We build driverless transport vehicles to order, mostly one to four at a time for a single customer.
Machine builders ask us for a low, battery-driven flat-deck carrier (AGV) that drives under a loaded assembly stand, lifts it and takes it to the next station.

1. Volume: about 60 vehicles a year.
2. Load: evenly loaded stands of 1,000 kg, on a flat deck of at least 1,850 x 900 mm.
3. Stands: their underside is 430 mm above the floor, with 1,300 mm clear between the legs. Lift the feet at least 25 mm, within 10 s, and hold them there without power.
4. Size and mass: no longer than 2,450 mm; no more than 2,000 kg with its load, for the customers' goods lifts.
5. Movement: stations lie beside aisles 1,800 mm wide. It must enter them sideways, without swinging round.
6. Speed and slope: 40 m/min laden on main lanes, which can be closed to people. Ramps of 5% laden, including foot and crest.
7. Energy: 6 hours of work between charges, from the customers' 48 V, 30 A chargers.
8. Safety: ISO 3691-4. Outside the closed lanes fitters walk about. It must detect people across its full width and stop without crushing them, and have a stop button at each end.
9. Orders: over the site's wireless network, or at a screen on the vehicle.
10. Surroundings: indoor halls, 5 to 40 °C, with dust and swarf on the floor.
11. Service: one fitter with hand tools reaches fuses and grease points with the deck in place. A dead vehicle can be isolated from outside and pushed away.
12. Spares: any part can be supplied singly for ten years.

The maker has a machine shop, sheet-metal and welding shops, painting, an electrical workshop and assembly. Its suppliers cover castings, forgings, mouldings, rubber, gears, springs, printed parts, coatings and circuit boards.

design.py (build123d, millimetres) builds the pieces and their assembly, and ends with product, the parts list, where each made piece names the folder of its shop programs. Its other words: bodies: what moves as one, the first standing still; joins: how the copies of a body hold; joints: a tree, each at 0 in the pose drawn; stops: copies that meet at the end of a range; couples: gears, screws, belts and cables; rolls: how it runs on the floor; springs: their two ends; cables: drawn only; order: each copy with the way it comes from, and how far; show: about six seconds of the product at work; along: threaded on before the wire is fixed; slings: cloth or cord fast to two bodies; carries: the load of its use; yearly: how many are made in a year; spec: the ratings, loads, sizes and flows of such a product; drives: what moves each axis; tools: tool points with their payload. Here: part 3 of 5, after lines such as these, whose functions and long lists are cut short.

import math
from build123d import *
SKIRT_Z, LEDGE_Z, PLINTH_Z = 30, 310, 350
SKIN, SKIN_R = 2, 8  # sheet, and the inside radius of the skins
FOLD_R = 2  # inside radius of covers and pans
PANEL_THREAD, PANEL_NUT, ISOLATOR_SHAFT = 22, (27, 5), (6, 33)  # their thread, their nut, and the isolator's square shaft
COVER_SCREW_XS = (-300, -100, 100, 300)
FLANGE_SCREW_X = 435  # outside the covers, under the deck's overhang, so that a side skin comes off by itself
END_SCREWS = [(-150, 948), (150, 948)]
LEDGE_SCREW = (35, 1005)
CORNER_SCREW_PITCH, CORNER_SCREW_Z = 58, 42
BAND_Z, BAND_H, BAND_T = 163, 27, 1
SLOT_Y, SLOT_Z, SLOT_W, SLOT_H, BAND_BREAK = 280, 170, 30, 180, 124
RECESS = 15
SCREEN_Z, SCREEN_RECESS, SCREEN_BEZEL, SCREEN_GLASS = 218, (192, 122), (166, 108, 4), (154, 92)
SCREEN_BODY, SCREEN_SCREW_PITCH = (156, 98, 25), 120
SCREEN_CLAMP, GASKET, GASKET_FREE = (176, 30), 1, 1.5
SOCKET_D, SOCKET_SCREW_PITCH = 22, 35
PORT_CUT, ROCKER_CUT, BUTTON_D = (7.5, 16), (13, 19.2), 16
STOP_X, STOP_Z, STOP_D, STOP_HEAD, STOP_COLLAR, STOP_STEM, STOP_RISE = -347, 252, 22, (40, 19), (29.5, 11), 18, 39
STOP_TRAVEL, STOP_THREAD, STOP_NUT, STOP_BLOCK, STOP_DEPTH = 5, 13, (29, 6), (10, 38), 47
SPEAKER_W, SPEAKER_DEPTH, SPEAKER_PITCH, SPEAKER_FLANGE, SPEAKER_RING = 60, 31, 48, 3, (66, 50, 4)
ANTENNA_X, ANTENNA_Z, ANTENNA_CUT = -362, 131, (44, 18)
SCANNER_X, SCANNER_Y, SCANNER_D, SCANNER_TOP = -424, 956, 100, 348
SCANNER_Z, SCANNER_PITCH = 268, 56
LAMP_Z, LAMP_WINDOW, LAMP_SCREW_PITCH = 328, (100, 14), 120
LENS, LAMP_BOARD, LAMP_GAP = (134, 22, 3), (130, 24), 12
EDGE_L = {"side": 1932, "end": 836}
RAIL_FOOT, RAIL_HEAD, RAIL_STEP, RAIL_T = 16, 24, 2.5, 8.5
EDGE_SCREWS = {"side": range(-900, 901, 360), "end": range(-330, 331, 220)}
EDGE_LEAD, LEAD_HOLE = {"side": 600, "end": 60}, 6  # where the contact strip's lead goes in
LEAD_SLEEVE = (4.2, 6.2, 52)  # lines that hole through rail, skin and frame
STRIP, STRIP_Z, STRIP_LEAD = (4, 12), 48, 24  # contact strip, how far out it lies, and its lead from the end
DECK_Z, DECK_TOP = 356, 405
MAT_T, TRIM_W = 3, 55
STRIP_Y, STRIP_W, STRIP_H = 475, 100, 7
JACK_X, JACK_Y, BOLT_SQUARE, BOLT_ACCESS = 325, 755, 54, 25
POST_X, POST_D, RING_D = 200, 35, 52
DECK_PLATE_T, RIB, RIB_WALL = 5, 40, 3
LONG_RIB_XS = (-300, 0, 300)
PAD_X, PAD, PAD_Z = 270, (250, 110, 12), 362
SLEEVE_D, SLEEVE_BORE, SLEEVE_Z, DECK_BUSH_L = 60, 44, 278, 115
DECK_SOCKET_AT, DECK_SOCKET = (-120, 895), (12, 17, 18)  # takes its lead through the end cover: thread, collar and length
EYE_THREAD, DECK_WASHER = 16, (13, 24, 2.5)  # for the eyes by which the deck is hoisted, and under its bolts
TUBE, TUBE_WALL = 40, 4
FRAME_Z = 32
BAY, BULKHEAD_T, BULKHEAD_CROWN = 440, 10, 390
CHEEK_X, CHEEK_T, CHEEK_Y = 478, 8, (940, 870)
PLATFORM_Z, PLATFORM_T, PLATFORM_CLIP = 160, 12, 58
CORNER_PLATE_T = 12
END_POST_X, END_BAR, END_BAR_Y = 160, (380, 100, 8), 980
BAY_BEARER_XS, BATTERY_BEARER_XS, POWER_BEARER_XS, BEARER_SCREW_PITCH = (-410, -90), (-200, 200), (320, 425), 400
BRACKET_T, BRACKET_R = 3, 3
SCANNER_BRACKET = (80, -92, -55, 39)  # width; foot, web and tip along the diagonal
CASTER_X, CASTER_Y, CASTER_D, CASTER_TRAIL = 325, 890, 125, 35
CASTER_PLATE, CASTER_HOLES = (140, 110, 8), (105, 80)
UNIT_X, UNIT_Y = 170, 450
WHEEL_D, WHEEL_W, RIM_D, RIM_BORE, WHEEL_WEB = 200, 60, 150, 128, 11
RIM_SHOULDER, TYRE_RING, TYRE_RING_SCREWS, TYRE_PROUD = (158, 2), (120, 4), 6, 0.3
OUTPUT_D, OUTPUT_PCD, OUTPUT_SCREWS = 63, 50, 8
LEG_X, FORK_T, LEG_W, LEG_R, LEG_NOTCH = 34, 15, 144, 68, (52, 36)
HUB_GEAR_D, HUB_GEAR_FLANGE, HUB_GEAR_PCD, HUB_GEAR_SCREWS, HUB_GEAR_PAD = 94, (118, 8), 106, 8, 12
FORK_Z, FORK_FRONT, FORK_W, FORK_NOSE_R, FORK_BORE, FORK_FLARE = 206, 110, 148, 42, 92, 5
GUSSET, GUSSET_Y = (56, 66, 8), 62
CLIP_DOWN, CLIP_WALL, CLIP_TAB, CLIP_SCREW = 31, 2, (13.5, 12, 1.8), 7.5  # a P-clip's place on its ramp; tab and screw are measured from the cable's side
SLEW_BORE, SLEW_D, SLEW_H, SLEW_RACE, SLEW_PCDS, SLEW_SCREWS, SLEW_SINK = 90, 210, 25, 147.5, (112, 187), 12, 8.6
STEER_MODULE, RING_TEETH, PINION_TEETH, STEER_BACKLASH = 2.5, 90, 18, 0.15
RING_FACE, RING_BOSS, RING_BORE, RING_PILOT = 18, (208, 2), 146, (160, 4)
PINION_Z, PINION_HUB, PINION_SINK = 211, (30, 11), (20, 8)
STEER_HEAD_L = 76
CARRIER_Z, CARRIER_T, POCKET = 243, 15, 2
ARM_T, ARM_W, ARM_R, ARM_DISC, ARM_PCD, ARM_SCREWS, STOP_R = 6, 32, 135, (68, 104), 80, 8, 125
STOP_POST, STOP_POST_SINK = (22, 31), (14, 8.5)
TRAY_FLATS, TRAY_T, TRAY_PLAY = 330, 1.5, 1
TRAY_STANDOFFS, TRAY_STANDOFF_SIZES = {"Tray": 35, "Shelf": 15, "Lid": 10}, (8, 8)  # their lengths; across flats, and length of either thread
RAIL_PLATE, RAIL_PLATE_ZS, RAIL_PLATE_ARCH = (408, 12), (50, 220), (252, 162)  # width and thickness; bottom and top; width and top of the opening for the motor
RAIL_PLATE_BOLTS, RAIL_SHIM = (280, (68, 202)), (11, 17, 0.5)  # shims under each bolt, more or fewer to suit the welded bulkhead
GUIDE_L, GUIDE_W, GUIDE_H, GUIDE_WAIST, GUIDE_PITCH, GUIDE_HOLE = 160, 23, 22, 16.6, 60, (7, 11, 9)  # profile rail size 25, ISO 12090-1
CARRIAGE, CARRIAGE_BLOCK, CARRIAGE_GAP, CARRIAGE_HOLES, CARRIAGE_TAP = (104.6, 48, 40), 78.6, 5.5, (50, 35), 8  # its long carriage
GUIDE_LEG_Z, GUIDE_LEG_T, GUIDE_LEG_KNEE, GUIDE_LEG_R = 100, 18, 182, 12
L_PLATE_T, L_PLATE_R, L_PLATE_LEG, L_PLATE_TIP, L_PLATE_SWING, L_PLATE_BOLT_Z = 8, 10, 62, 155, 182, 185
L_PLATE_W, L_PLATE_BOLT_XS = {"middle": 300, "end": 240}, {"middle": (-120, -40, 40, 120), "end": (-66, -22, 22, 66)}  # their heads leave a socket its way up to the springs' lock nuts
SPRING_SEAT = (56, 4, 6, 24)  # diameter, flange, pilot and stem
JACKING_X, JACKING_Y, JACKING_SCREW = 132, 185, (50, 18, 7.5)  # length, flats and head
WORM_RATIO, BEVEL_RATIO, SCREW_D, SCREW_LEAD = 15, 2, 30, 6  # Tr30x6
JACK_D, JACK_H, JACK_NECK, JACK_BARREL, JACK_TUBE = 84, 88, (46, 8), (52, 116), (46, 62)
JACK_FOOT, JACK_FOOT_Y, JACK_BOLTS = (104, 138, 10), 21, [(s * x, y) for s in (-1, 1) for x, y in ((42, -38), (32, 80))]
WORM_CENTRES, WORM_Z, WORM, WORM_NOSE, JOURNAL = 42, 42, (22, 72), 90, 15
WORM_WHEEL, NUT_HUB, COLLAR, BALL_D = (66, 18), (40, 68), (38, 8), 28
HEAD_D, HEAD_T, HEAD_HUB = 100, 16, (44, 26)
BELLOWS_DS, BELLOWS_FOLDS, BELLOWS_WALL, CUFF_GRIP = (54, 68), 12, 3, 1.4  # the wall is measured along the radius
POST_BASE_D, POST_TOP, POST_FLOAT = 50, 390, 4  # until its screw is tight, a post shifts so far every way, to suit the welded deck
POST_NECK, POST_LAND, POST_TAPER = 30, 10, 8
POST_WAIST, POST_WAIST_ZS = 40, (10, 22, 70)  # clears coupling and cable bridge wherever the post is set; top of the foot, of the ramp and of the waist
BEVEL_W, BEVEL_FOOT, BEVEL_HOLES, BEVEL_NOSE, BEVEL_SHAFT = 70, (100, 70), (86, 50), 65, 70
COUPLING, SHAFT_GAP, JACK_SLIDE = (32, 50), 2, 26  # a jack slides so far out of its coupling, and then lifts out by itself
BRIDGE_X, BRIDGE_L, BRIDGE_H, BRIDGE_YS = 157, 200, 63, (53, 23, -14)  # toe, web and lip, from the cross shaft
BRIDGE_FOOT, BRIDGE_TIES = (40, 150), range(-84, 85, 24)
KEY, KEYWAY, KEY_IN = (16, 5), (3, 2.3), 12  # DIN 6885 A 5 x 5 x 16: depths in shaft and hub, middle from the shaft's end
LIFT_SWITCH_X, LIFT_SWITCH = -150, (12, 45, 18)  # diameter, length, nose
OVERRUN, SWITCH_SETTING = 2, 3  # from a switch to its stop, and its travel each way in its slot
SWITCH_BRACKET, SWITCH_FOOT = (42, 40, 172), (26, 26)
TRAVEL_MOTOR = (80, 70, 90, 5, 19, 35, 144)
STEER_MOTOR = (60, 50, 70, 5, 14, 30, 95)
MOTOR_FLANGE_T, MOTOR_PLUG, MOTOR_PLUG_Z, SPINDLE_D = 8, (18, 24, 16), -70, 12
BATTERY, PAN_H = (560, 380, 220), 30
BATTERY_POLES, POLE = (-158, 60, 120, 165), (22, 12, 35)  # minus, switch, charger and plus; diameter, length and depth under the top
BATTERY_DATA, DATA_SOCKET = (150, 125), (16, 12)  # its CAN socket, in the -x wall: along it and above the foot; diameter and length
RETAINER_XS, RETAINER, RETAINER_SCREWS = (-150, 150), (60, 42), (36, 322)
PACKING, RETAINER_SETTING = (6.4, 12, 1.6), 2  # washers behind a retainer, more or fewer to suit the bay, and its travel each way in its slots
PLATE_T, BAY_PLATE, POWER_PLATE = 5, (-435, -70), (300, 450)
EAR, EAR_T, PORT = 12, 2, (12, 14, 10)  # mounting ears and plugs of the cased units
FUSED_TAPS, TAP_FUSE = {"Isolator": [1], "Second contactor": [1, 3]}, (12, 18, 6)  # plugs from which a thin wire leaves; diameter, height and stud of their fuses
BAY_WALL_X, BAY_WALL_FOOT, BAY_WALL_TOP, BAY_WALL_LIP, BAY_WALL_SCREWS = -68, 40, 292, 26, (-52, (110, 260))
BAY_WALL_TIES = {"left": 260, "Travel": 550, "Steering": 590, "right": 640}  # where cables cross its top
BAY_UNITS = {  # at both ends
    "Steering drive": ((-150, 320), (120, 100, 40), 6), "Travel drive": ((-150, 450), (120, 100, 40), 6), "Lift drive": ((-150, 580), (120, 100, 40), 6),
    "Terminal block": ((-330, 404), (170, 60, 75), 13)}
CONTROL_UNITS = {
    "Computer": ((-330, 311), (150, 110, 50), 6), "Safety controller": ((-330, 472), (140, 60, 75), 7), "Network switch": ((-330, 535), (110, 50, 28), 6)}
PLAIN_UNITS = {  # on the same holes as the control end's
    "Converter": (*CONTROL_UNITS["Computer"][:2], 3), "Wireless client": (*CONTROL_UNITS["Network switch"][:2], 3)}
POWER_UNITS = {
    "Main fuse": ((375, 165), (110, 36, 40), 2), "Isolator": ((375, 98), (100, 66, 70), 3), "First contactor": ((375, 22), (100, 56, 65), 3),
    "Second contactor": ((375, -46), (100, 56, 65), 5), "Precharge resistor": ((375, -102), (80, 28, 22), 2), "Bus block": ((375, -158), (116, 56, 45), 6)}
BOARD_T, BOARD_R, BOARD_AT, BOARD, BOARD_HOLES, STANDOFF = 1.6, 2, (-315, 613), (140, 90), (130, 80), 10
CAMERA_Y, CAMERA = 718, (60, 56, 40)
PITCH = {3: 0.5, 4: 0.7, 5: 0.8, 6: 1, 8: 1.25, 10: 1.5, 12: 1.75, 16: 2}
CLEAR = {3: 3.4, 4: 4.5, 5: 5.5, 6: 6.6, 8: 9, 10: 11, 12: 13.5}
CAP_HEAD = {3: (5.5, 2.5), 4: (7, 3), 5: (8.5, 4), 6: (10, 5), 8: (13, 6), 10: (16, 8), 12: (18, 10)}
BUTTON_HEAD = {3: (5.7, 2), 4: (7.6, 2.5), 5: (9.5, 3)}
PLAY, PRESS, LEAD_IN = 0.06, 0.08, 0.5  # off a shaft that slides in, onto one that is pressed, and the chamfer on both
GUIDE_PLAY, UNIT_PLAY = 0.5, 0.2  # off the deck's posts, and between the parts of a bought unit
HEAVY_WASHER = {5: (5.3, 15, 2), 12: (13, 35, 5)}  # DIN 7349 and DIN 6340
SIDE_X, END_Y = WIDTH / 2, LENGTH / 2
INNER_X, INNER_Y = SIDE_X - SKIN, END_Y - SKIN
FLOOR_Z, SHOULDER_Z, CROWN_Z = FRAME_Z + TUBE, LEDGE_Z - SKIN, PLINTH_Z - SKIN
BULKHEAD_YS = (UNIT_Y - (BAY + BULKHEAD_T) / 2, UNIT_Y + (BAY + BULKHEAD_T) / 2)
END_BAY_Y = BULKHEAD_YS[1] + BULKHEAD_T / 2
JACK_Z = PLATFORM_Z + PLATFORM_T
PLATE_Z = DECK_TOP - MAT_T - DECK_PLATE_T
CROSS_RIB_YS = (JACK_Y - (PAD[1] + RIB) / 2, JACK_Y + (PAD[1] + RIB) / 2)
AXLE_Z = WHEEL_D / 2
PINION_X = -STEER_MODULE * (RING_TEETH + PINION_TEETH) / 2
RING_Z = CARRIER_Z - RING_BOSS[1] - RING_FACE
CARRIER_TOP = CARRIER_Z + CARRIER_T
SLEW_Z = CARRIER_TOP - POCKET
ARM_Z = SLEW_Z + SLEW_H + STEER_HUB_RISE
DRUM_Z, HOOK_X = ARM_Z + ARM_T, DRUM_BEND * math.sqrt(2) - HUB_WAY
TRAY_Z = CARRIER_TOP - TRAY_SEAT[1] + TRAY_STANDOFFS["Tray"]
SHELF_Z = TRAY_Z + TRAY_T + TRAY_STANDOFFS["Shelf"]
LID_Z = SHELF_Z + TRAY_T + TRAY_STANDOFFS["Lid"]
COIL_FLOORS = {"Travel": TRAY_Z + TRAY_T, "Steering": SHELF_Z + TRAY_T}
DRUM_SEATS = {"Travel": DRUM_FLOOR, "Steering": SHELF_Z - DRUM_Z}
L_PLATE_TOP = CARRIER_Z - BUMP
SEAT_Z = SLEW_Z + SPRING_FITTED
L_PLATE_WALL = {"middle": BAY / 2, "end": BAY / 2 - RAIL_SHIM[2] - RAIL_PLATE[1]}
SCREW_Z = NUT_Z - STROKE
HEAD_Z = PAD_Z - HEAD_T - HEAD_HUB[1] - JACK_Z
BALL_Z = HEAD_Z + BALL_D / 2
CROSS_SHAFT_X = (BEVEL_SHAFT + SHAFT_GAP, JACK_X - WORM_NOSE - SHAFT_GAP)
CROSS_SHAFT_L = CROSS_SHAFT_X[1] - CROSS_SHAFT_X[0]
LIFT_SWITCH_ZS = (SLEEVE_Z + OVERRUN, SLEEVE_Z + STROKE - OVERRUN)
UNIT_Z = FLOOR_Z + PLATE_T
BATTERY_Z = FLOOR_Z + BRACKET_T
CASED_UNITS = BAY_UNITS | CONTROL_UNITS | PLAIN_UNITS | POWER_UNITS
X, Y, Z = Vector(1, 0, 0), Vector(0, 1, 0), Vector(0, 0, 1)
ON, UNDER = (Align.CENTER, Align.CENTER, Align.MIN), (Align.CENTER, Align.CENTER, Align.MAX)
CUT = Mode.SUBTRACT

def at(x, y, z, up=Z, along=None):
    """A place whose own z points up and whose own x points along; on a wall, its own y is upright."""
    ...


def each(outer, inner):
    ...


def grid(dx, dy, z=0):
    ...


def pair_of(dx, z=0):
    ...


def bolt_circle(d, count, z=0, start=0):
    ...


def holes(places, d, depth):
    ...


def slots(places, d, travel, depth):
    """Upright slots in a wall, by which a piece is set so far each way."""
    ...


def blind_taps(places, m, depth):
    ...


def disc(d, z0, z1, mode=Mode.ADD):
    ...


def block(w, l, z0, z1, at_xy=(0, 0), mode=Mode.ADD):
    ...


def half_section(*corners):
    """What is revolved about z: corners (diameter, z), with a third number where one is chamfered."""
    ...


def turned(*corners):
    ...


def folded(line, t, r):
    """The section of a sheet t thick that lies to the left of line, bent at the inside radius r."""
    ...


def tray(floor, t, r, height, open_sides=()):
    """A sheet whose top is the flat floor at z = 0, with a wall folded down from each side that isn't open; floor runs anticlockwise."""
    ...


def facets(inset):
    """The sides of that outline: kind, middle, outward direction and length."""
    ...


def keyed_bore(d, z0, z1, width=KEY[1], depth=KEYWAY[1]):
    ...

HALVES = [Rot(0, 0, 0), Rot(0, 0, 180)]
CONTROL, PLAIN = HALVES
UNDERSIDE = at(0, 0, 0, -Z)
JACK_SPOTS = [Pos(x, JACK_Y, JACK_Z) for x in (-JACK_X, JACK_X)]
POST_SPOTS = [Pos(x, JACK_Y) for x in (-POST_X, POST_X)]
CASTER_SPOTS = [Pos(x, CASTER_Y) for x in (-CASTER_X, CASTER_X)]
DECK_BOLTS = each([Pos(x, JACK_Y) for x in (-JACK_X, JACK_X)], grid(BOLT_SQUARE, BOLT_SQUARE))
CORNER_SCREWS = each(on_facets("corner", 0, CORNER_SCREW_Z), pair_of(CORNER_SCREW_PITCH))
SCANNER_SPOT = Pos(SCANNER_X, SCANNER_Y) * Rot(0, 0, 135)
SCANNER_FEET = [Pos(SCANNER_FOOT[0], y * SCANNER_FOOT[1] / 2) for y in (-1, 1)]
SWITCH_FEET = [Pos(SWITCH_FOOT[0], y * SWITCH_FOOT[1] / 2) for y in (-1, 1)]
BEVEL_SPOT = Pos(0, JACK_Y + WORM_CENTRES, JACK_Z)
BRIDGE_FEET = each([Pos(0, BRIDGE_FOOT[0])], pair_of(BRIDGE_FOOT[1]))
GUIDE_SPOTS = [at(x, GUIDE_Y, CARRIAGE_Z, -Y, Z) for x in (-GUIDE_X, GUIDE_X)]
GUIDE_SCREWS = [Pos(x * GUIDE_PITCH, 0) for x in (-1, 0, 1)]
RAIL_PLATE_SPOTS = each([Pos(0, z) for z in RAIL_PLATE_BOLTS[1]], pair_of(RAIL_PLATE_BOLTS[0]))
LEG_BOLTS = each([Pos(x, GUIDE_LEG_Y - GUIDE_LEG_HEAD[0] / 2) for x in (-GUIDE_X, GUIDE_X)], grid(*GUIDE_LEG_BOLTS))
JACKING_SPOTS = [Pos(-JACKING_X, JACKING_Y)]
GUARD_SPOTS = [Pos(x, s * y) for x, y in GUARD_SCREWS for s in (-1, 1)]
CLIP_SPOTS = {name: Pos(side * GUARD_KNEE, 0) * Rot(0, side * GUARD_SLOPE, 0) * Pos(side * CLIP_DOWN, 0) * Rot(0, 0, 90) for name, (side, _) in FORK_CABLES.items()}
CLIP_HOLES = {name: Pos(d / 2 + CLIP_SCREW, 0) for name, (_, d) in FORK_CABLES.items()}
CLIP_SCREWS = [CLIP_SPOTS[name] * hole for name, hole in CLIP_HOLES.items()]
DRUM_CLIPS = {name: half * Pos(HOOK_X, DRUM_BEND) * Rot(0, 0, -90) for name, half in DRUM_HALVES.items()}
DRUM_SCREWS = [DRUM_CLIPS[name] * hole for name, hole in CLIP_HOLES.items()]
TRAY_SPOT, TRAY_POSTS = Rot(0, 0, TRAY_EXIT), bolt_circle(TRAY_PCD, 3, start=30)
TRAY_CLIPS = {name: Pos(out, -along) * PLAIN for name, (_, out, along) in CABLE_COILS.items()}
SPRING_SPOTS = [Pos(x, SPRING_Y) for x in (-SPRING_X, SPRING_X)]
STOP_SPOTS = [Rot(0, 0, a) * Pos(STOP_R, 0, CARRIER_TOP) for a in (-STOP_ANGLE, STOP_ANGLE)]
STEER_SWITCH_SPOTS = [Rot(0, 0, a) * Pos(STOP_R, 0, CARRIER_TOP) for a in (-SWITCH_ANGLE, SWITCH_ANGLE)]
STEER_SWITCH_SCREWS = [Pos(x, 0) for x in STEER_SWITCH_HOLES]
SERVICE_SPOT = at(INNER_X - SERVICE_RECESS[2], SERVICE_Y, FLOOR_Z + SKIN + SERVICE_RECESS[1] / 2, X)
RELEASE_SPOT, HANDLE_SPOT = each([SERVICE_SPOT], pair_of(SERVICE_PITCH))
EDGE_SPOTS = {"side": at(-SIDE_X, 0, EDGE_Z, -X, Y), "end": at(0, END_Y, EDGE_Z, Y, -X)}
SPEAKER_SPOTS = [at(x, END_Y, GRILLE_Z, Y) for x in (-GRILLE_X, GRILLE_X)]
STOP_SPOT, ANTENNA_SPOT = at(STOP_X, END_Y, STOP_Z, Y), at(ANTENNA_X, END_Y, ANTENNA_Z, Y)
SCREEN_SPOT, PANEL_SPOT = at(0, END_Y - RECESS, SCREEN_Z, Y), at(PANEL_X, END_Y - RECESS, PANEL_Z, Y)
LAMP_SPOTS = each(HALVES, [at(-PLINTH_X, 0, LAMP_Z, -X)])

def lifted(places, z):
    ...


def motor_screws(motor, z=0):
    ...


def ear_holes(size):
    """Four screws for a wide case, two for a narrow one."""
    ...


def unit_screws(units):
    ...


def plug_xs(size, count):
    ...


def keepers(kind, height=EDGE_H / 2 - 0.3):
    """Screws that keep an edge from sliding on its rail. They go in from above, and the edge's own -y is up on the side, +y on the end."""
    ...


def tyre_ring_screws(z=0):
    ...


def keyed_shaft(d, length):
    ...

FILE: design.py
def make_worm():
    """One turn raises its jack by 0.4 mm: with the coupling slid back, the deck is levelled so."""
    with BuildPart() as worm:
        add(keyed_shaft(JOURNAL, 2 * WORM_NOSE))
        disc(WORM[0], -WORM[1] / 2, WORM[1] / 2)
    return worm.part


def make_lift_screw():
    """It is keyed against turning in the jack; its collar ends the stroke."""
    low = SCREW_Z - COLLAR[1]
    with BuildPart() as screw:
        revolve(half_section((0, low), (COLLAR[0], low, LEAD_IN), (COLLAR[0], SCREW_Z), (SCREW_D, SCREW_Z), (SCREW_D, HEAD_Z - 4, 1), (20, HEAD_Z - 4), (20, BALL_Z), (0, BALL_Z)), Axis.Z)
        with Locations((0, 0, BALL_Z)):
            Sphere(BALL_D / 2)
    return screw.part


def make_jack_head():
    """It tilts 4 degrees on the screw's ball, so that the deck's sag under load bends no screw."""
    hub_d, under = HEAD_HUB[0], HEAD_Z + HEAD_HUB[1]
    with BuildPart() as head:
        revolve(half_section((22, HEAD_Z), (hub_d, HEAD_Z, LEAD_IN), (hub_d, under), (HEAD_D, under), (HEAD_D, under + HEAD_T, 1), (0, under + HEAD_T), (0, BALL_Z), (22, BALL_Z)), Axis.Z)
        with Locations((0, 0, BALL_Z)):
            Sphere(BALL_D / 2, mode=CUT)
        holes(grid(BOLT_SQUARE, BOLT_SQUARE, under + HEAD_T), 12, HEAD_T)
    return head.part


def make_bellows():
    """Sewn fabric, with elastic cuffs that grip the housing's neck and the head's hub."""
    top = HEAD_Z + HEAD_HUB[1] - JACK_H
    cuff, lower, upper = JACK_NECK[1], JACK_NECK[0] - CUFF_GRIP, HEAD_HUB[0] - CUFF_GRIP
    folds = [(BELLOWS_DS[k % 2], cuff + (top - 2 * cuff) * k / (2 * BELLOWS_FOLDS)) for k in range(2 * BELLOWS_FOLDS + 1)]
    inner = [(lower, 0), (lower, cuff - 1), *[(d - 2 * BELLOWS_WALL, z) for d, z in folds], (upper, top - cuff + 1), (upper, top)]
    return turned((BELLOWS_DS[0] - 4, 0), *folds, (BELLOWS_DS[0] - 4, top), *inner[::-1])


def make_cross_shaft():
    """Plain from end to end, so that either coupling slides back on it and frees jack or gearbox."""
    return keyed_shaft(JOURNAL - 0.01, CROSS_SHAFT_L)


def make_coupling():
    """A beam coupling: a keyed clamp at each end, and a slit middle that flexes."""
    d, length = COUPLING
    with BuildPart() as coupling:
        revolve(half_section((0, -length / 2), (d, -length / 2, 1), (d, length / 2, 1), (0, length / 2)), Axis.Z)
        keyed_bore(JOURNAL, -length / 2, length / 2)
        for z in (-length / 2, length / 2 - 16):
            block(d / 2, 1.5, z, z + 16, (-d / 2, 0), CUT)
            holes([at(-11.5, d / 2, z + 8, Y)], 6, 11)
        with Locations(*[(0, 0, z) for z in (-4.5, -0.5, 3.5)]):
            add(ring(d - 8, d, 1), mode=CUT)
    return coupling.part


def make_key():
    with BuildPart() as key:
        with BuildSketch():
            SlotOverall(*KEY)
        extrude(amount=KEY[1])
    return key.part


def make_guide_post():
    """It finds its place from its bush, and is then screwed tight. Only the short land bears, so the deck may tilt 1.4 degrees.
    Its top takes a long-shank eye, to hoist or tow the vehicle."""
    shoulder, top, d = SLEEVE_Z - JACK_Z, POST_TOP - JACK_Z, POST_D - GUIDE_PLAY
    land, (foot, ramp, waist) = top - POST_TAPER, POST_WAIST_ZS
    with BuildPart() as post:
        revolve(half_section((0, 0), (POST_BASE_D, 0, LEAD_IN), (POST_BASE_D, foot), (POST_WAIST, ramp), (POST_WAIST, waist), (POST_BASE_D, waist),
                             (POST_BASE_D, shoulder), (POST_NECK, shoulder), (POST_NECK, land - POST_LAND - POST_TAPER),
                             (d, land - POST_LAND), (d, land), (POST_NECK - 4, top), (0, top)), Axis.Z)
        blind_taps([UNDERSIDE, Pos(0, 0, top)], 12, 28)
    return post.part


def make_cable_bridge():
    """Keeps the cables off a cross shaft; they are tied to the holes in its roof."""
    toe, web, lip = BRIDGE_YS
    with BuildPart() as bridge:
        extrude(Plane.YZ * folded([(lip, BRIDGE_H - SKIN), (web, BRIDGE_H - SKIN), (web, 0), (toe, 0)], SKIN, FOLD_R), BRIDGE_L / 2, both=True)
        holes(lifted(BRIDGE_FEET, SKIN), CLEAR[5], SKIN)
        holes([Pos(x, 0, BRIDGE_H) for x in BRIDGE_TIES], 6, SKIN)
    return bridge.part


def make_switch_bracket():
    """Its switches see the lower edge of a guide sleeve pass; the slots in its foot set their gap."""
    width, foot, height = SWITCH_BRACKET
    with BuildPart() as bracket:
        extrude(Plane.XZ * folded([(0, height), (0, 0), (foot, 0)], BRACKET_T, BRACKET_R), width / 2, both=True)
        slots(each(lifted(SWITCH_FEET, BRACKET_T), [Rot(0, 0, 90)]), CLEAR[5], POST_FLOAT, BRACKET_T)
        slots([at(0, 0, z - JACK_Z, -X) for z in LIFT_SWITCH_ZS], LIFT_SWITCH[0] + 0.3, SWITCH_SETTING, BRACKET_T)
    return bracket.part


def make_lift_switch():
    """z = 0 is the bracket's face, on which its fixed hexagon bears."""
    d, length, nose = LIFT_SWITCH
    with BuildPart() as switch:
        disc(d, nose - length, nose)
        with BuildSketch():
            RegularPolygon(8.5, 6, major_radius=False)
        extrude(amount=4)
    return switch.part


# ---------------------------------------------------------------- Electrics

def equipment_plate(span, bearer_xs, middle_y, units):
    """Drawn in its place in plan."""
    with BuildPart() as plate:
        with BuildSketch():
            with Locations((sum(span) / 2, middle_y)):
                RectangleRounded(span[1] - span[0], BAY - 16, 8)
        extrude(amount=PLATE_T)
        holes(plate_screws(bearer_xs, middle_y, PLATE_T), CLEAR[4], PLATE_T)
        holes(lifted(unit_screws(units), PLATE_T), 4, PLATE_T)
    return plate.part


def plate_screws(bearer_xs, middle_y, z):
    return [Pos(x, middle_y + s * BEARER_SCREW_PITCH / 2, z) for x in bearer_xs for s in (-1, 1)]


def make_bay_plate():
    with BuildPart() as plate:
        add(equipment_plate(BAY_PLATE, BAY_BEARER_XS, UNIT_Y, BAY_UNITS | CONTROL_UNITS))
        holes(each([Pos(*BOARD_AT)], grid(*BOARD_HOLES, PLATE_T)), 3, PLATE_T)
    return plate.part


def make_bay_wall():
    """Keeps what the tyre throws off the electrics."""
    edge, top = FOLD_R + SKIN, BAY_WALL_TOP
    x, screw_z = BAY / 2 - edge, BAY_WALL_X - BAY_WALL_SCREWS[0]
    with BuildPart() as wall:
        add(tray([(-x, BAY_WALL_FOOT - top), (x, BAY_WALL_FOOT - top), (x, -edge), (-x, -edge)], SKIN, FOLD_R, BAY_WALL_LIP, open_sides=[0]))
        holes([at(s * BAY / 2, z - top, screw_z, X * s) for s in (-1, 1) for z in BAY_WALL_SCREWS[1]], CLEAR[5], SKIN)
        holes(each([at(UNIT_Y - y, 0, screw_z, Y, X) for y in BAY_WALL_TIES.values()], pair_of(18)), 6, SKIN)  # for cable ties
    return wall.part


def make_power_plate():
    return equipment_plate(POWER_PLATE, POWER_BEARER_XS, 0, POWER_UNITS)


def make_retainer():
    """It is pressed down on the battery, and then screwed tight."""
    (width, height), end = RETAINER, BAY / 2 - PACKING[2]
    with BuildPart() as retainer:
        extrude(Plane.YZ * folded([(-end, height), (-end, 0), (end, 0), (end, height)], BRACKET_T, BRACKET_R), width / 2, both=True)
        screws = each([at(0, end, RETAINER_SCREWS[1] - BATTERY_Z - BATTERY[2], Y)], pair_of(RETAINER_SCREWS[0]))
        slots(each(HALVES, screws), CLEAR[6], RETAINER_SETTING, BRACKET_T)
    return retainer.part


def make_scanner_bracket():
    width, foot, web, tip = SCANNER_BRACKET
    under = SCANNER_Z - JACK_Z - BRACKET_T
    with BuildPart() as bracket:
        extrude(Plane.XZ * folded([(foot, 0), (web, 0), (web, under), (tip, under)], BRACKET_T, BRACKET_R), width / 2, both=True)
        holes(lifted(SCANNER_FEET, BRACKET_T), CLEAR[5], BRACKET_T)
        holes(grid(SCANNER_PITCH, SCANNER_PITCH, under + BRACKET_T), CLEAR[5], BRACKET_T)
    return bracket.part


def circuit_board(size, screws):
    with BuildPart() as board:
        with BuildSketch():
            RectangleRounded(*size, BOARD_R)
        extrude(amount=BOARD_T)
        holes(lifted(screws, BOARD_T), 3.2, BOARD_T)
    return board.part


def make_io_board():
    return circuit_board(BOARD, grid(*BOARD_HOLES))


def make_lamp_board():
    return circuit_board(LAMP_BOARD, pair_of(LAMP_SCREW_PITCH))


def cased_unit(name):
    """A bought unit on mounting ears, with a row of plugs on top."""
    _, size, plugs = CASED_UNITS[name]
    w, l, h = size
    with BuildPart() as unit:
        block(w, l, 0, h)
        chamfer(unit.edges().group_by(Axis.Z)[-1], 2)
        block(w + 2 * EAR, l, 0, EAR_T)
        for x in plug_xs(size, plugs):
            block(*PORT[:2], h, h + PORT[2], (x, 0))
        if l > 70:
            for y in (-40, -30, -20, 20, 30, 40):
                block(w - 16, 4, h - 4, h, (0, y), CUT)  # cooling ribs
        holes(lifted(ear_holes(size), EAR_T), CLEAR[4], EAR_T)
        for tap in fused_taps(name):
            holes([tap], 5, TAP_FUSE[2] + 2)
    return unit.part


def fused_taps(name):
    _, size, plugs = CASED_UNITS[name]
    return [Pos(plug_xs(size, plugs)[k], 0, size[2] + PORT[2]) for k in FUSED_TAPS.get(name, [])]


def make_tap_fuse():
    d, height, stud = TAP_FUSE
    return turned((0, -stud), (5, -stud, LEAD_IN), (5, 0), (d, 0), (d, height, 1), (0, height))


def make_isolator():
    """Its square shaft reaches the handle in the service pan."""
    (_, y), size, _ = POWER_UNITS["Isolator"]
    square, length = ISOLATOR_SHAFT
    with BuildPart() as isolator:
        add(cased_unit("Isolator"))
        with Locations(at(size[0] / 2, HANDLE_SPOT.position.Y - y, HANDLE_SPOT.position.Z - UNIT_Z, X)):
            Box(square, square, length, align=ON)
    return isolator.part


def make_isolator_handle():
    """Drawn switched on; its grip is pierced for a padlock."""
    with BuildPart() as handle:
        revolve(half_section((0, -20), (PANEL_THREAD, -20, LEAD_IN), (PANEL_THREAD, 0), (54, 0), (54, 5, 1), (44, 5), (44, 11, 1), (0, 11)), Axis.Z)
        with BuildSketch():
            SlotOverall(44, 12, rotation=90)
        extrude(amount=28)
        holes([at(6, 10, 20, X)], 8, 12)
        block(ISOLATOR_SHAFT[0] + UNIT_PLAY, ISOLATOR_SHAFT[0] + UNIT_PLAY, -20, -8, mode=CUT)
    return handle.part


def make_brake_release():
    """A key switch, drawn without its key."""
    with BuildPart() as switch:
        revolve(half_section((0, -28), (20, -28, 1), (20, -14), (PANEL_THREAD, -14), (PANEL_THREAD, 0), (29, 0), (29, 8, 1), (18, 8), (18, 14, LEAD_IN), (0, 14)), Axis.Z)
        block(2, 8, 4, 14, mode=CUT)
    return switch.part


def make_battery():
    w, l, h = BATTERY
    with BuildPart() as battery:
        block(w, l, 0, h)
        fillet(battery.edges().filter_by(Axis.Z), 6)
        with Locations(*[at(w / 2, y, h - POLE[2], X) for y in BATTERY_POLES]):
            Cylinder(POLE[0] / 2, POLE[1], align=ON)
        with Locations(at(-w / 2, *BATTERY_DATA, -X)):
            Cylinder(DATA_SOCKET[0] / 2, DATA_SOCKET[1], align=ON)
        for x in (-w / 2 + 50, w / 2 - 50):
            block(36, 130, h - 22, h, (x, 0), CUT)  # lifting grips
    return battery.part


def make_camera():
    """Looks along its own z, at codes on the floor; those of a closed lane switch its two safe outputs on."""
    w, l, h = CAMERA
    with BuildPart() as camera:
        block(w, l, 0, h)
        fillet(camera.edges().filter_by(Axis.Z), 5)
        block(w + 2 * EAR, 20, 0, EAR_T)
        disc(34, h, h + 8)
        disc(26, h + 6, h + 8, CUT)
        holes(lifted(ear_holes(CAMERA), EAR_T), CLEAR[4], EAR_T)
    return camera.part


def make_scanner():
    """Its hood looks out through the gap under the deck."""
    collar, top = LEDGE_Z + 5 - SCANNER_Z, SCANNER_TOP - SCANNER_Z
    with BuildPart() as scanner:
        revolve(half_section((0, 0), (SCANNER_D, 0, 2), (SCANNER_D, collar, 2), (SCANNER_D - 14, collar), (SCANNER_D - 2, top - 7), (SCANNER_D, top - 7), (SCANNER_D, top, 2), (0, top)), Axis.Z)
        block(16, 30, 4, 26, (-SCANNER_D / 2 - 4, 0))
        holes(each([UNDERSIDE], grid(SCANNER_PITCH, SCANNER_PITCH)), 5, 9)
    return scanner.part

def make_screen_case():
    with BuildPart() as case:
        with BuildSketch():
            RectangleRounded(*SCREEN_BEZEL[:2], 2)
        extrude(amount=SCREEN_BEZEL[2])
        block(*SCREEN_BODY[:2], -SCREEN_BODY[2], 0)
        block(*SCREEN_GLASS, SCREEN_BEZEL[2] - 2, SCREEN_BEZEL[2], mode=CUT)
        holes(each([at(0, 0, -SCREEN_BODY[2], -Z)], pair_of(SCREEN_SCREW_PITCH)), 4, 9)
    return case.part


def make_screen_gasket():
    """Drawn free: the bezel squeezes it by a third."""
    with BuildPart() as gasket:
        block(*SCREEN_BEZEL[:2], 0, GASKET_FREE)
        block(*SCREEN_BODY[:2], 0, GASKET_FREE, mode=CUT)
    return gasket.part


def make_screen_glass():
    with BuildPart() as glass:
        block(*SCREEN_GLASS, SCREEN_BEZEL[2] - 2, SCREEN_BEZEL[2] - 0.5)
    return glass.part


def snap_in(cut, rim, depth):
    """A panel part with a rim in front and a sprung barb above and below."""
    w, h = cut
    with BuildPart() as part:
        with BuildSketch():
            RectangleRounded(w + rim, h + rim, 1)
        extrude(amount=1.5)
        block(w - 0.2, h - 0.2, -depth, 0)
        with BuildSketch(Plane.YZ):
            Polygon((h / 2 - 0.1, -SKIN), (h / 2 - 0.1, -SKIN - 6), (h / 2 + 0.5, -SKIN), align=None)
            mirror(about=Plane.YZ)
        extrude(amount=w / 4, both=True)
    return part.part


def make_data_port():
    with BuildPart() as port:
        add(snap_in(PORT_CUT, 2, 20))
        block(5.1, 12.5, -8, 1.5, mode=CUT)  # USB type A
        block(1.8, 11, -8, 0.5, (1, 0))
    return port.part


def make_rocker_switch():
    with BuildPart() as switch:
        add(snap_in(ROCKER_CUT, 2, 18))
        with BuildSketch(Plane.YZ):
            Polygon((-8, 1.5), (8, 1.5), (7.5, 5), (0, 2.5), align=None)
        extrude(amount=5.5, both=True)
    return switch.part


def make_antenna():
    return snap_in(ANTENNA_CUT, 3, 12)


def make_charge_socket():
    """With its sprung lid shut. A plug opens its two pilot contacts before the poles meet."""
    with BuildPart() as socket:
        with BuildSketch() as flange:
            Polygon((-30, 0), (0, -17), (30, 0), (0, 17), align=None)
            fillet(flange.vertices(), 5.5)
        extrude(amount=2)
        disc(SOCKET_D, -26, 0)
        revolve(half_section((0, 2), (25, 2), (25, 7), (28, 7), (28, 13, 2), (0, 13)), Axis.Z)
        block(16, 9, 2, 11, (0, 15.5))
        holes(pair_of(SOCKET_SCREW_PITCH, 2), CLEAR[3], 2)
    return socket.part


def make_deck_socket():
    """With the deck's lead plugged in; z = 0 is the top of the cover."""
    thread, collar, length = DECK_SOCKET
    return turned((0, -length), (thread, -length, LEAD_IN), (thread, 0), (collar, 0), (collar, 3, LEAD_IN), (thread + 2, 3), (thread + 2, 14, 2), (0, 14))


def make_reset_button():
    return turned((0, -26), (14, -26), (14, -15), (BUTTON_D, -15), (BUTTON_D, 0), (18, 0), (18, 2, 0.8), (13, 2), (13, 3.5, 0.5), (0, 3.5))


def make_speaker():
    """z = 0 lies on its ring, and the magnet points along z."""
    with BuildPart() as speaker:
        with BuildSketch():
            RectangleRounded(SPEAKER_W, SPEAKER_W, 5)
        extrude(amount=SPEAKER_FLANGE)
        revolve(half_section((0, 0), (52, 0), (52, SPEAKER_FLANGE), (34, 18), (40, 18), (40, SPEAKER_DEPTH, 1), (0, SPEAKER_DEPTH)), Axis.Z)
        revolve(half_section((0, 0), (50, 0), (18, 12), (0, 8)), Axis.Z, mode=CUT)
        holes(grid(SPEAKER_PITCH, SPEAKER_PITCH, SPEAKER_FLANGE), CLEAR[3], SPEAKER_FLANGE)
    return speaker.part


# ---------------------------------------------------------------- Fasteners

def screw(name):
    """A screw by its standard name, such as ISO4762 M5x16."""
    standard, size = name.split()
    m, length = (int(v) for v in size[1:].split("x"))
    shank = [(0, -length), (m, -length, min(0.12 * m, 0.6))]
    if standard == "ISO4762":
        (d, key), top = CAP_HEAD[m], m
        head = [(m, 0), (d, 0), (d, top, m / 10)]
    elif standard == "ISO7380":
        (d, key), top = BUTTON_HEAD[m], 0.55 * m
        head = [(m, 0), (d, 0), (d, 0.08 * m), (0.9 * d, 0.22 * m), (0.76 * m, top)]
    else:
        key, top = 0.6 * m, 0
        head = [(m, -0.62 * m), (2.24 * m, 0)]
    with BuildPart() as piece:
        revolve(half_section(*shank, *head, (0, top)), Axis.Z)
        with BuildSketch(Plane.XY.offset(top)):
            RegularPolygon(key / 2, 6, major_radius=False)
        extrude(amount=-0.4 * m, mode=CUT)
    return piece.part


def tapping_screw(length):
    return turned((0, -length), (0.6, -length), (2.9, 2.3 - length), (2.9, 0), (5.5, 0), (5.5, 1.4), (3.6, 2.4), (0, 2.4))


def nut(bore, flats, height):
    with BuildPart() as piece:
        with BuildSketch():
            RegularPolygon(flats / 2, 6, major_radius=False)
            Circle(bore / 2, mode=CUT)
        extrude(amount=height)
    return piece.part


def ring(bore, d, height):
    return turned((bore, 0), (d, 0), (d, height), (bore, height))


def standoff(m, length, flats, stud):
    """Male-female; z = 0 is the shoulder over its stud."""
    undercut = 1.5 * PITCH[m]
    with BuildPart() as post:
        disc(1.18 * flats, 0, length)
        chamfer(post.edges().filter_by(GeomType.CIRCLE), 0.08 * flats)
        with BuildSketch():
            RegularPolygon(flats / 2, 6, major_radius=False, rotation=30)
        extrude(amount=length, mode=Mode.INTERSECT)
        holes([Pos(0, 0, length)], m, stud)
        disc(m - 1.3 * PITCH[m], -undercut, 0)
        disc(m, -stud, -undercut)
        chamfer(post.edges().group_by(Axis.Z)[0], 0.6 * PITCH[m])
    return post.part


def make_stop_button_body():
    """z = 0 is the face of the skin."""
    collar_d, collar_h = STOP_COLLAR
    with BuildPart() as body:
        disc(collar_d, 0, collar_h)
        fillet(body.edges().group_by(Axis.Z)[-1], 1.2)
        disc(STOP_D, -STOP_THREAD, 0)
        holes([Pos(0, 0, collar_h)], STOP_STEM + 0.3, STOP_TRAVEL + 1)
    return body.part


def make_stop_button_head():
    head_d, head_h = STOP_HEAD
    with BuildPart() as head:
        disc(head_d, STOP_RISE - head_h, STOP_RISE)
        fillet(head.edges().group_by(Axis.Z)[-1], head_h / 2)
        fillet(head.edges().group_by(Axis.Z)[0], 1.5)
        disc(STOP_STEM, STOP_COLLAR[1] - 0.8, STOP_RISE - head_h)
    return head.part


def make_stop_button_nut():
    d, height = STOP_NUT
    with BuildPart() as fixing_ring:
        add(Pos(0, 0, -SKIN - height) * ring(STOP_D, d, height))
        holes(bolt_circle(d, 12, -SKIN), 3, height)
    return fixing_ring.part


def make_stop_button_contacts():
    """Two blocks side by side, each with a screw terminal at either end."""
    (width, length), adapter_z = STOP_BLOCK, -STOP_THREAD - 6
    with BuildPart() as contacts:
        block(STOP_COLLAR[0], STOP_COLLAR[0], adapter_z, -STOP_THREAD)
        fillet(contacts.edges().filter_by(Axis.Z), 2)
        for x in (-width / 2, width / 2):
            block(width - 0.3, length, -STOP_DEPTH, adapter_z, (x, 0))
        with Locations(*grid(width, length, 8 - STOP_DEPTH)):
            Box(4.5, 12, 4.5, mode=CUT)
        with Locations(*grid(width, length - 10, -STOP_DEPTH)):
            Cylinder(3.25, 6, mode=CUT)
        with Locations(*grid(width, length - 10, 1 - STOP_DEPTH)):
            Cylinder(2.75, 2.4, align=ON)
            Box(5.5, 1, 1.6, mode=CUT)
    return contacts.part


# ---------------------------------------------------------------- Where every copy stands

def flipped(places):
    return [p * Rot(180, 0, 0) for p in places]


def keys_at(d, zs):
    return [at(d / 2 - KEYWAY[0], 0, z, X, Z) for z in zs]


def along_facets(kind, inset, z, up):
    """Own x along the facet, own y inward."""
    return [at(middle.X, middle.Y, z, up, up.cross(out)) for k, middle, out, _ in facets(inset) if k == kind]


LENGTHWISE = Rot(0, 0, 90)
BULKHEADS = each(HALVES, [at(0, y + BULKHEAD_T / 2, 0, -Y, X) for y in BULKHEAD_YS])
UNITS = each(HALVES, [Pos(UNIT_X, UNIT_Y)])
L_PLATES, RAIL_PLATES = each(UNITS, HALVES), each(UNITS, [at(0, BAY / 2 - RAIL_SHIM[2], 0, -Y, X)])
DRUMS, TRAYS = lifted(UNITS, DRUM_Z), each(UNITS, [TRAY_SPOT])
TRAY_CLIP_SCREWS = each(TRAYS, [TRAY_CLIPS[name] * CLIP_HOLES[name] * Pos(0, 0, z) for name, z in COIL_FLOORS.items()])
DECK_SOCKETS = each(HALVES, [Pos(*DECK_SOCKET_AT, PLINTH_Z)])
SPRINGS, JACKINGS = each(L_PLATES, SPRING_SPOTS), each(L_PLATES[1::2], JACKING_SPOTS)
GUIDES, WHEEL_GUARDS = each(UNITS, GUIDE_SPOTS), lifted(UNITS, FORK_Z)
TRAVELS = each(UNITS, [at(LEG_X + FORK_T + HUB_GEAR_PAD, 0, AXLE_Z, -X, -Y)])
WHEELS = each(UNITS, [at(-WHEEL_W / 2, 0, AXLE_Z, X, Y)])
STEERS = each(UNITS, [at(PINION_X, 0, FORK_Z - STEER_HEAD_L, Z, -Y)])
PINIONS = each(UNITS, [Pos(PINION_X, 0) * Rot(0, 0, 180 / PINION_TEETH)])
CASTERS = [Pos(p.position) for p in each(HALVES, CASTER_SPOTS)]
JACKS, POSTS = each(HALVES, JACK_SPOTS), each(HALVES, POST_SPOTS)
WORMS = each(HALVES, [jack * at(0, WORM_CENTRES, WORM_Z, way, Y) for jack, way in zip(JACK_SPOTS, (X, -X))])
LINES = each(HALVES, [BEVEL_SPOT * at(0, 0, WORM_Z, X, Y)])
LIFTS = each(HALVES, [BEVEL_SPOT * at(0, BEVEL_NOSE, WORM_Z, -Y, X)])
LIFT_SWITCHES = each(HALVES, [at(LIFT_SWITCH_X, JACK_Y, z, -X) for z in LIFT_SWITCH_ZS])
SCANNERS = each(HALVES, [SCANNER_SPOT])
EDGES = {kind: each(HALVES, [spot]) for kind, spot in EDGE_SPOTS.items()}
DISPLAY = SCREEN_SPOT * Pos(0, 0, GASKET)
STOPS = each(HALVES, [STOP_SPOT])
SPEAKERS = flipped(lifted(each([PLAIN], SPEAKER_SPOTS), -SKIN))
BOARDS = each(HALVES, [Pos(*BOARD_AT, UNIT_Z)])
LAMP_POSTS = each(LAMP_SPOTS, pair_of(LAMP_SCREW_PITCH))
RETAINER_SEATS = each(each(HALVES, [at(x, BAY / 2, RETAINER_SCREWS[1], -Y) for x in RETAINER_XS]), pair_of(RETAINER_SCREWS[0]))
CAMERA_SPOT = at(0, CAMERA_Y, PLATFORM_Z, -Z)
CASED = [(BAY_UNITS, HALVES), (CONTROL_UNITS, [CONTROL]), (PLAIN_UNITS, [PLAIN]), (POWER_UNITS, [CONTROL])]
RAIL_Z = FRAME_Z + TUBE / 2
KEY_ZS = (BEVEL_SHAFT - KEY_IN, CROSS_SHAFT_X[0] + KEY_IN, CROSS_SHAFT_X[1] - KEY_IN)

PLACES = {
    "Lower side rail": each(HALVES, [Pos(TUBE / 2 - INNER_X, 0, RAIL_Z) * LENGTHWISE]),
    "Lower end rail": each(HALVES, [Pos(0, INNER_Y - TUBE / 2, RAIL_Z)]),
    "Upper rail": each(HALVES, [Pos(TUBE / 2 - INNER_X, 0, SHOULDER_Z - TUBE / 2) * LENGTHWISE]),
    "End post": each(HALVES, [Pos(x, INNER_Y - TUBE / 2, (FLOOR_Z + SHOULDER_Z - END_BAR[2]) / 2) * Rot(0, 90, 0) for x in (-END_POST_X, END_POST_X)]),
    "Bearer": each(each(HALVES, [Pos(x, UNIT_Y, RAIL_Z) for x in BAY_BEARER_XS]) + [Pos(x, 0, RAIL_Z) for x in BATTERY_BEARER_XS + POWER_BEARER_XS], [LENGTHWISE]),
    "Bulkhead": BULKHEADS[::2],
    "End bulkhead": BULKHEADS[1::2],
    "Large window liner": BULKHEADS,
    "Narrow window liner": BULKHEADS[:2],
    "Low window liner": BULKHEADS[1:2],
    "Cheek": each(HALVES, [at(x - CHEEK_T / 2, END_BAY_Y, FLOOR_Z, X, Y) for x in (-CHEEK_X, CHEEK_X)]),
    "Platform": lifted(HALVES, PLATFORM_Z),
    "Corner plate": each(along_facets("corner", SKIN, CORNER_SCREW_Z - CORNER_PLATE_T / 2, Z), [PLAIN]),
    "End bar": each(HALVES, [Pos(0, END_BAR_Y, SHOULDER_Z - END_BAR[2])]),
    "Battery pan": [at(0, 0, FLOOR_Z, -Z)],

    "Service pan": [SERVICE_SPOT],
    "Side skin": [CONTROL],
    "Service skin": [PLAIN],
    "Skirt strip": HALVES,
    "Control end skin": [CONTROL],
    "Plain end skin": [PLAIN],
    "Slot pan": each(HALVES, [at(RECESS - SIDE_X, SLOT_Y, SLOT_Z, -X)]),
    "Screen pan": [SCREEN_SPOT],
    "Switch pan": [PANEL_SPOT],
    "Side skin screw": each(HALVES, [Pos(-FLANGE_SCREW_X, s * y, LEDGE_Z) for y in BULKHEAD_YS for s in (-1, 1)]),
    "End skin screw": each(HALVES, [Pos(*p, LEDGE_Z) for p in END_SCREWS]) + [PLAIN * Pos(*LEDGE_SCREW, LEDGE_Z)],
    "Corner screw": CORNER_SCREWS,
    "End cover": lifted(HALVES, PLINTH_Z),
    "Middle cover": [Pos(0, 0, PLINTH_Z)],
    "Cover screw": each(HALVES, [Pos(x, y, PLINTH_Z) for y in BULKHEAD_YS for x in COVER_SCREW_XS]),
    "Control band": [Pos(0, 0, BAND_Z) * Rot(0, a, 0) for a in (0, 180)],
    "Plain band": [PLAIN * Pos(0, 0, BAND_Z) * Rot(0, a, 0) for a in (0, 180)],
    "Long band": each(HALVES, [at(-SIDE_X, SLOT_Y - BAND_BREAK / 2, BAND_Z, -X, -Y)]),
    "Short band": each(HALVES, [at(-SIDE_X, SLOT_Y + BAND_BREAK / 2, BAND_Z, -X, Y)]),

    "Side edge": EDGES["side"],
    "End edge": EDGES["end"],
    "Side edge rail": EDGES["side"],
    "End edge rail": EDGES["end"],
    "Side contact strip": lifted(EDGES["side"], STRIP_Z),
    "End contact strip": lifted(EDGES["end"], STRIP_Z),
    "Lead sleeve": [p * Pos(EDGE_LEAD[kind], 0, RAIL_T - LEAD_SLEEVE[2]) for kind in EDGES for p in EDGES[kind]],
    "Edge rail screw": [p for kind in EDGES for p in each(EDGES[kind], [Pos(u, 0, RAIL_T) for u in EDGE_SCREWS[kind]])],
    "Edge cap": [p * Pos(EDGE_L[kind] / 2, 0) for kind in EDGES for p in each(EDGES[kind], HALVES)],
    "Keeper screw": [p for kind in EDGES for p in each(EDGES[kind], keepers(kind))],

    "Deck plate": [Pos(0, 0, PLATE_Z)],
    **{f"{kind.title()} rim": along_facets(kind, MAT_T + RIB / 2, PLATE_Z - RIB / 2, Z) for kind in ("side", "end", "corner")},
    **{f"{kind.title()} trim": along_facets(kind, 0, DECK_TOP, -Z) for kind in ("side", "end", "corner")},
    "Cross rib": each(HALVES, [Pos(0, y, PLATE_Z - RIB / 2) for y in CROSS_RIB_YS]),
    "Long rib": [Pos(x, 0, PLATE_Z - RIB / 2) * LENGTHWISE for x in LONG_RIB_XS],
    "Jack pad": each(HALVES, [Pos(-PAD_X, JACK_Y, PAD_Z) * PLAIN, Pos(PAD_X, JACK_Y, PAD_Z)]),
    "Guide sleeve": lifted(POSTS, SLEEVE_Z),
    "Deck bush": lifted(POSTS, DECK_TOP - MAT_T),
    "Control mat": lifted([CONTROL], DECK_TOP - MAT_T),
    "Plain mat": lifted([PLAIN], DECK_TOP - MAT_T),
    "Middle mat": lifted([CONTROL], DECK_TOP - MAT_T),
    "Cross strip": each(HALVES, [Pos(0, STRIP_Y, DECK_TOP)]),
    "Deck contact strip": lifted(HALVES, PLATE_Z - RIB),
    "Deck socket": DECK_SOCKETS,
    "Deck socket nut": flipped(lifted(DECK_SOCKETS, -SKIN)),
    "Deck washer": lifted(each(HALVES, DECK_BOLTS), PAD_Z + PAD[2]),
    "Deck bolt": lifted(each(HALVES, DECK_BOLTS), PAD_Z + PAD[2] + DECK_WASHER[2]),

    "Caster plate": CASTERS,
    "Caster fork": CASTERS,
    "Caster wheels": each(CASTERS, [at(0, CASTER_TRAIL, CASTER_D / 2, X)]),
    "Caster screw": flipped(each(CASTERS, grid(*CASTER_HOLES, PLATFORM_Z - CASTER_PLATE[2]))),

    "Rail plate": RAIL_PLATES,
    "Rail shim": lifted(each(RAIL_PLATES, RAIL_PLATE_SPOTS), -RAIL_SHIM[2]),
    "Rail plate bolt": lifted(each(RAIL_PLATES, RAIL_PLATE_SPOTS), RAIL_PLATE[1]),
    "L plate": lifted(L_PLATES[1::2], L_PLATE_TOP),
    "End L plate": lifted(L_PLATES[::2], L_PLATE_TOP),
    "L plate bolt": [plate * at(x, L_PLATE_WALL[kind] - L_PLATE_T, L_PLATE_BOLT_Z, -Y) for plate, kind in zip(L_PLATES, ("end", "middle") * 2) for x in L_PLATE_BOLT_XS[kind]],
    "Jacking screw": flipped(lifted(JACKINGS, L_PLATE_TOP - JACKING_SCREW[0])),
    "Jacking nut": flipped(lifted(JACKINGS, L_PLATE_TOP - L_PLATE_T)),
    "Guide rail": GUIDES,
    "Guide rail screw": lifted(each(GUIDES, GUIDE_SCREWS), GUIDE_H - GUIDE_HOLE[2]),
    "Guide carriage": GUIDES,
    "Carriage screw": each(GUIDES, grid(*CARRIAGE_HOLES, CARRIAGE[2] + GUIDE_LEG_T)),
    "Guide leg": lifted(GUIDES, CARRIAGE[2]),
    "Guide leg screw": lifted(each(UNITS, LEG_BOLTS), CARRIER_TOP),
    "Spring": lifted(SPRINGS, SLEW_Z),
    "Spring seat": lifted(SPRINGS, SEAT_Z),
    "Spring bolt": lifted(SPRINGS, SEAT_Z + SPRING_SEAT[1]),
    "Spring nut": flipped(lifted(SPRINGS, L_PLATE_TOP - L_PLATE_T)),
    "Carrier": lifted(UNITS, CARRIER_Z),
    "Ring gear": lifted(UNITS, RING_Z),
    "Slewing outer ring": lifted(UNITS, SLEW_Z),
    "Slewing inner ring": lifted(UNITS, SLEW_Z),
    "Outer ring screw": each(UNITS, bolt_circle(SLEW_PCDS[1], SLEW_SCREWS, SLEW_Z + SLEW_H - SLEW_SINK)),
    "Inner ring screw": each(UNITS, bolt_circle(SLEW_PCDS[0], SLEW_SCREWS, SLEW_Z + SLEW_H - SLEW_SINK)),
    "Stop post": each(UNITS, STOP_SPOTS),
    "Stop post screw": lifted(each(UNITS, STOP_SPOTS), STOP_POST[1] - STOP_POST_SINK[1]),
    "Steering switch": each(UNITS, STEER_SWITCH_SPOTS),
    "Steering switch screw": lifted(each(each(UNITS, STEER_SWITCH_SPOTS), STEER_SWITCH_SCREWS), 10),
    "Steering hub": lifted(UNITS, FORK_Z + FORK_T),
    "Stop arm": lifted(UNITS, ARM_Z),
    "Stop arm screw": each(DRUMS, bolt_circle(ARM_PCD, ARM_SCREWS, start=22.5)),
    "Cable drum": DRUMS,
    **{f"{name} drum clip": lifted(each(DRUMS, [DRUM_CLIPS[name]]), z) for name, z in DRUM_SEATS.items()},
    **{f"{name} drum screw": lifted(each(DRUMS, [place]), z + CLIP_TAB[2]) for (name, z), place in zip(DRUM_SEATS.items(), DRUM_SCREWS)},
    "Cable tray": lifted(TRAYS, TRAY_Z),
    "Tray shelf": lifted(TRAYS, SHELF_Z),
    "Tray lid": lifted(TRAYS, LID_Z),
    **{f"{name} standoff": lifted(each(UNITS, TRAY_POSTS), z - length) for (name, length), z in zip(TRAY_STANDOFFS.items(), (TRAY_Z, SHELF_Z, LID_Z))},
    "Tray lid screw": lifted(each(UNITS, TRAY_POSTS), LID_Z + TRAY_T),
    **{f"{name} tray clip": lifted(each(TRAYS, [TRAY_CLIPS[name]]), z) for name, z in COIL_FLOORS.items()},
    "Tray clip screw": lifted(TRAY_CLIP_SCREWS, CLIP_TAB[2]),
    "Tray clip nut": flipped(lifted(TRAY_CLIP_SCREWS, -TRAY_T)),
    "Fork plate": lifted(UNITS, FORK_Z),
    "Fork leg": each(UNITS, [at(LEG_X, 0, AXLE_Z, X, Y)]),
    "Fork gusset": each(UNITS, [at(LEG_X + FORK_T, y + GUSSET[2] / 2, FORK_Z, -Y, X) for y in (-GUSSET_Y, GUSSET_Y)]),
    "Wheel guard": WHEEL_GUARDS,
    "Wheel guard screw": flipped(lifted(each(WHEEL_GUARDS, GUARD_SPOTS), -SKIN)),
    **{f"{name} cable clip": each(WHEEL_GUARDS, [place]) for name, place in CLIP_SPOTS.items()},
    "Clip screw": lifted(each(WHEEL_GUARDS, CLIP_SCREWS), CLIP_TAB[2]),
    "Clip nut": flipped(lifted(each(WHEEL_GUARDS, CLIP_SCREWS), -SKIN)),
    **dict.fromkeys(("Travel motor", "Travel motor shaft", "Hub gearbox", "Hub gearbox input", "Hub gearbox output"), TRAVELS),
    "Hub gearbox screw": flipped(each(TRAVELS, bolt_circle(HUB_GEAR_PCD, HUB_GEAR_SCREWS, HUB_GEAR_PAD - HUB_GEAR_FLANGE[1], 22.5))),
    "Travel motor screw": flipped(each(TRAVELS, motor_screws(TRAVEL_MOTOR, -MOTOR_FLANGE_T))),
    "Wheel hub": WHEELS,
    "Tyre": lifted(WHEELS, -TYRE_PROUD),
    "Tyre ring": flipped(lifted(WHEELS, -TYRE_PROUD)),
    "Tyre ring screw": each(flipped(lifted(WHEELS, -TYRE_PROUD)), tyre_ring_screws(TYRE_RING[1])),
    "Wheel screw": flipped(each(WHEELS, bolt_circle(OUTPUT_PCD, OUTPUT_SCREWS))),
    **dict.fromkeys(("Steering motor", "Steering motor shaft", "Steering gearbox", "Steering gearbox input"), STEERS),
    "Steering gearbox output": lifted(PINIONS, FORK_Z),
    "Steering gearbox screw": each(STEERS, motor_screws(STEER_MOTOR, STEER_HEAD_L + FORK_T)),
    "Steering motor screw": flipped(each(STEERS, motor_screws(STEER_MOTOR, -MOTOR_FLANGE_T))),
    "Pinion": lifted(PINIONS, PINION_Z),
    "Pinion key": each(PINIONS, keys_at(STEER_MOTOR[4], [PINION_Z + KEY_IN - 2])),
    "Pinion washer": lifted(PINIONS, RING_Z + RING_FACE - PINION_SINK[1]),
    "Pinion screw": lifted(PINIONS, RING_Z + RING_FACE - PINION_SINK[1] + HEAVY_WASHER[5][2]),

    **dict.fromkeys(("Jack housing", "Worm wheel", "Lift screw", "Jack head"), JACKS),
    "Jack bolt": each(JACKS, [Pos(*p, JACK_FOOT[2]) for p in JACK_BOLTS]),
    "Worm": WORMS,
    "Worm key": each(WORMS, keys_at(JOURNAL, [WORM_NOSE - KEY_IN])),
    "Bellows": lifted(JACKS, JACK_H),
    **dict.fromkeys(("Lift motor", "Lift motor shaft", "Bevel gearbox", "Bevel gearbox input"), LIFTS),
    "Bevel gearbox output": LINES,
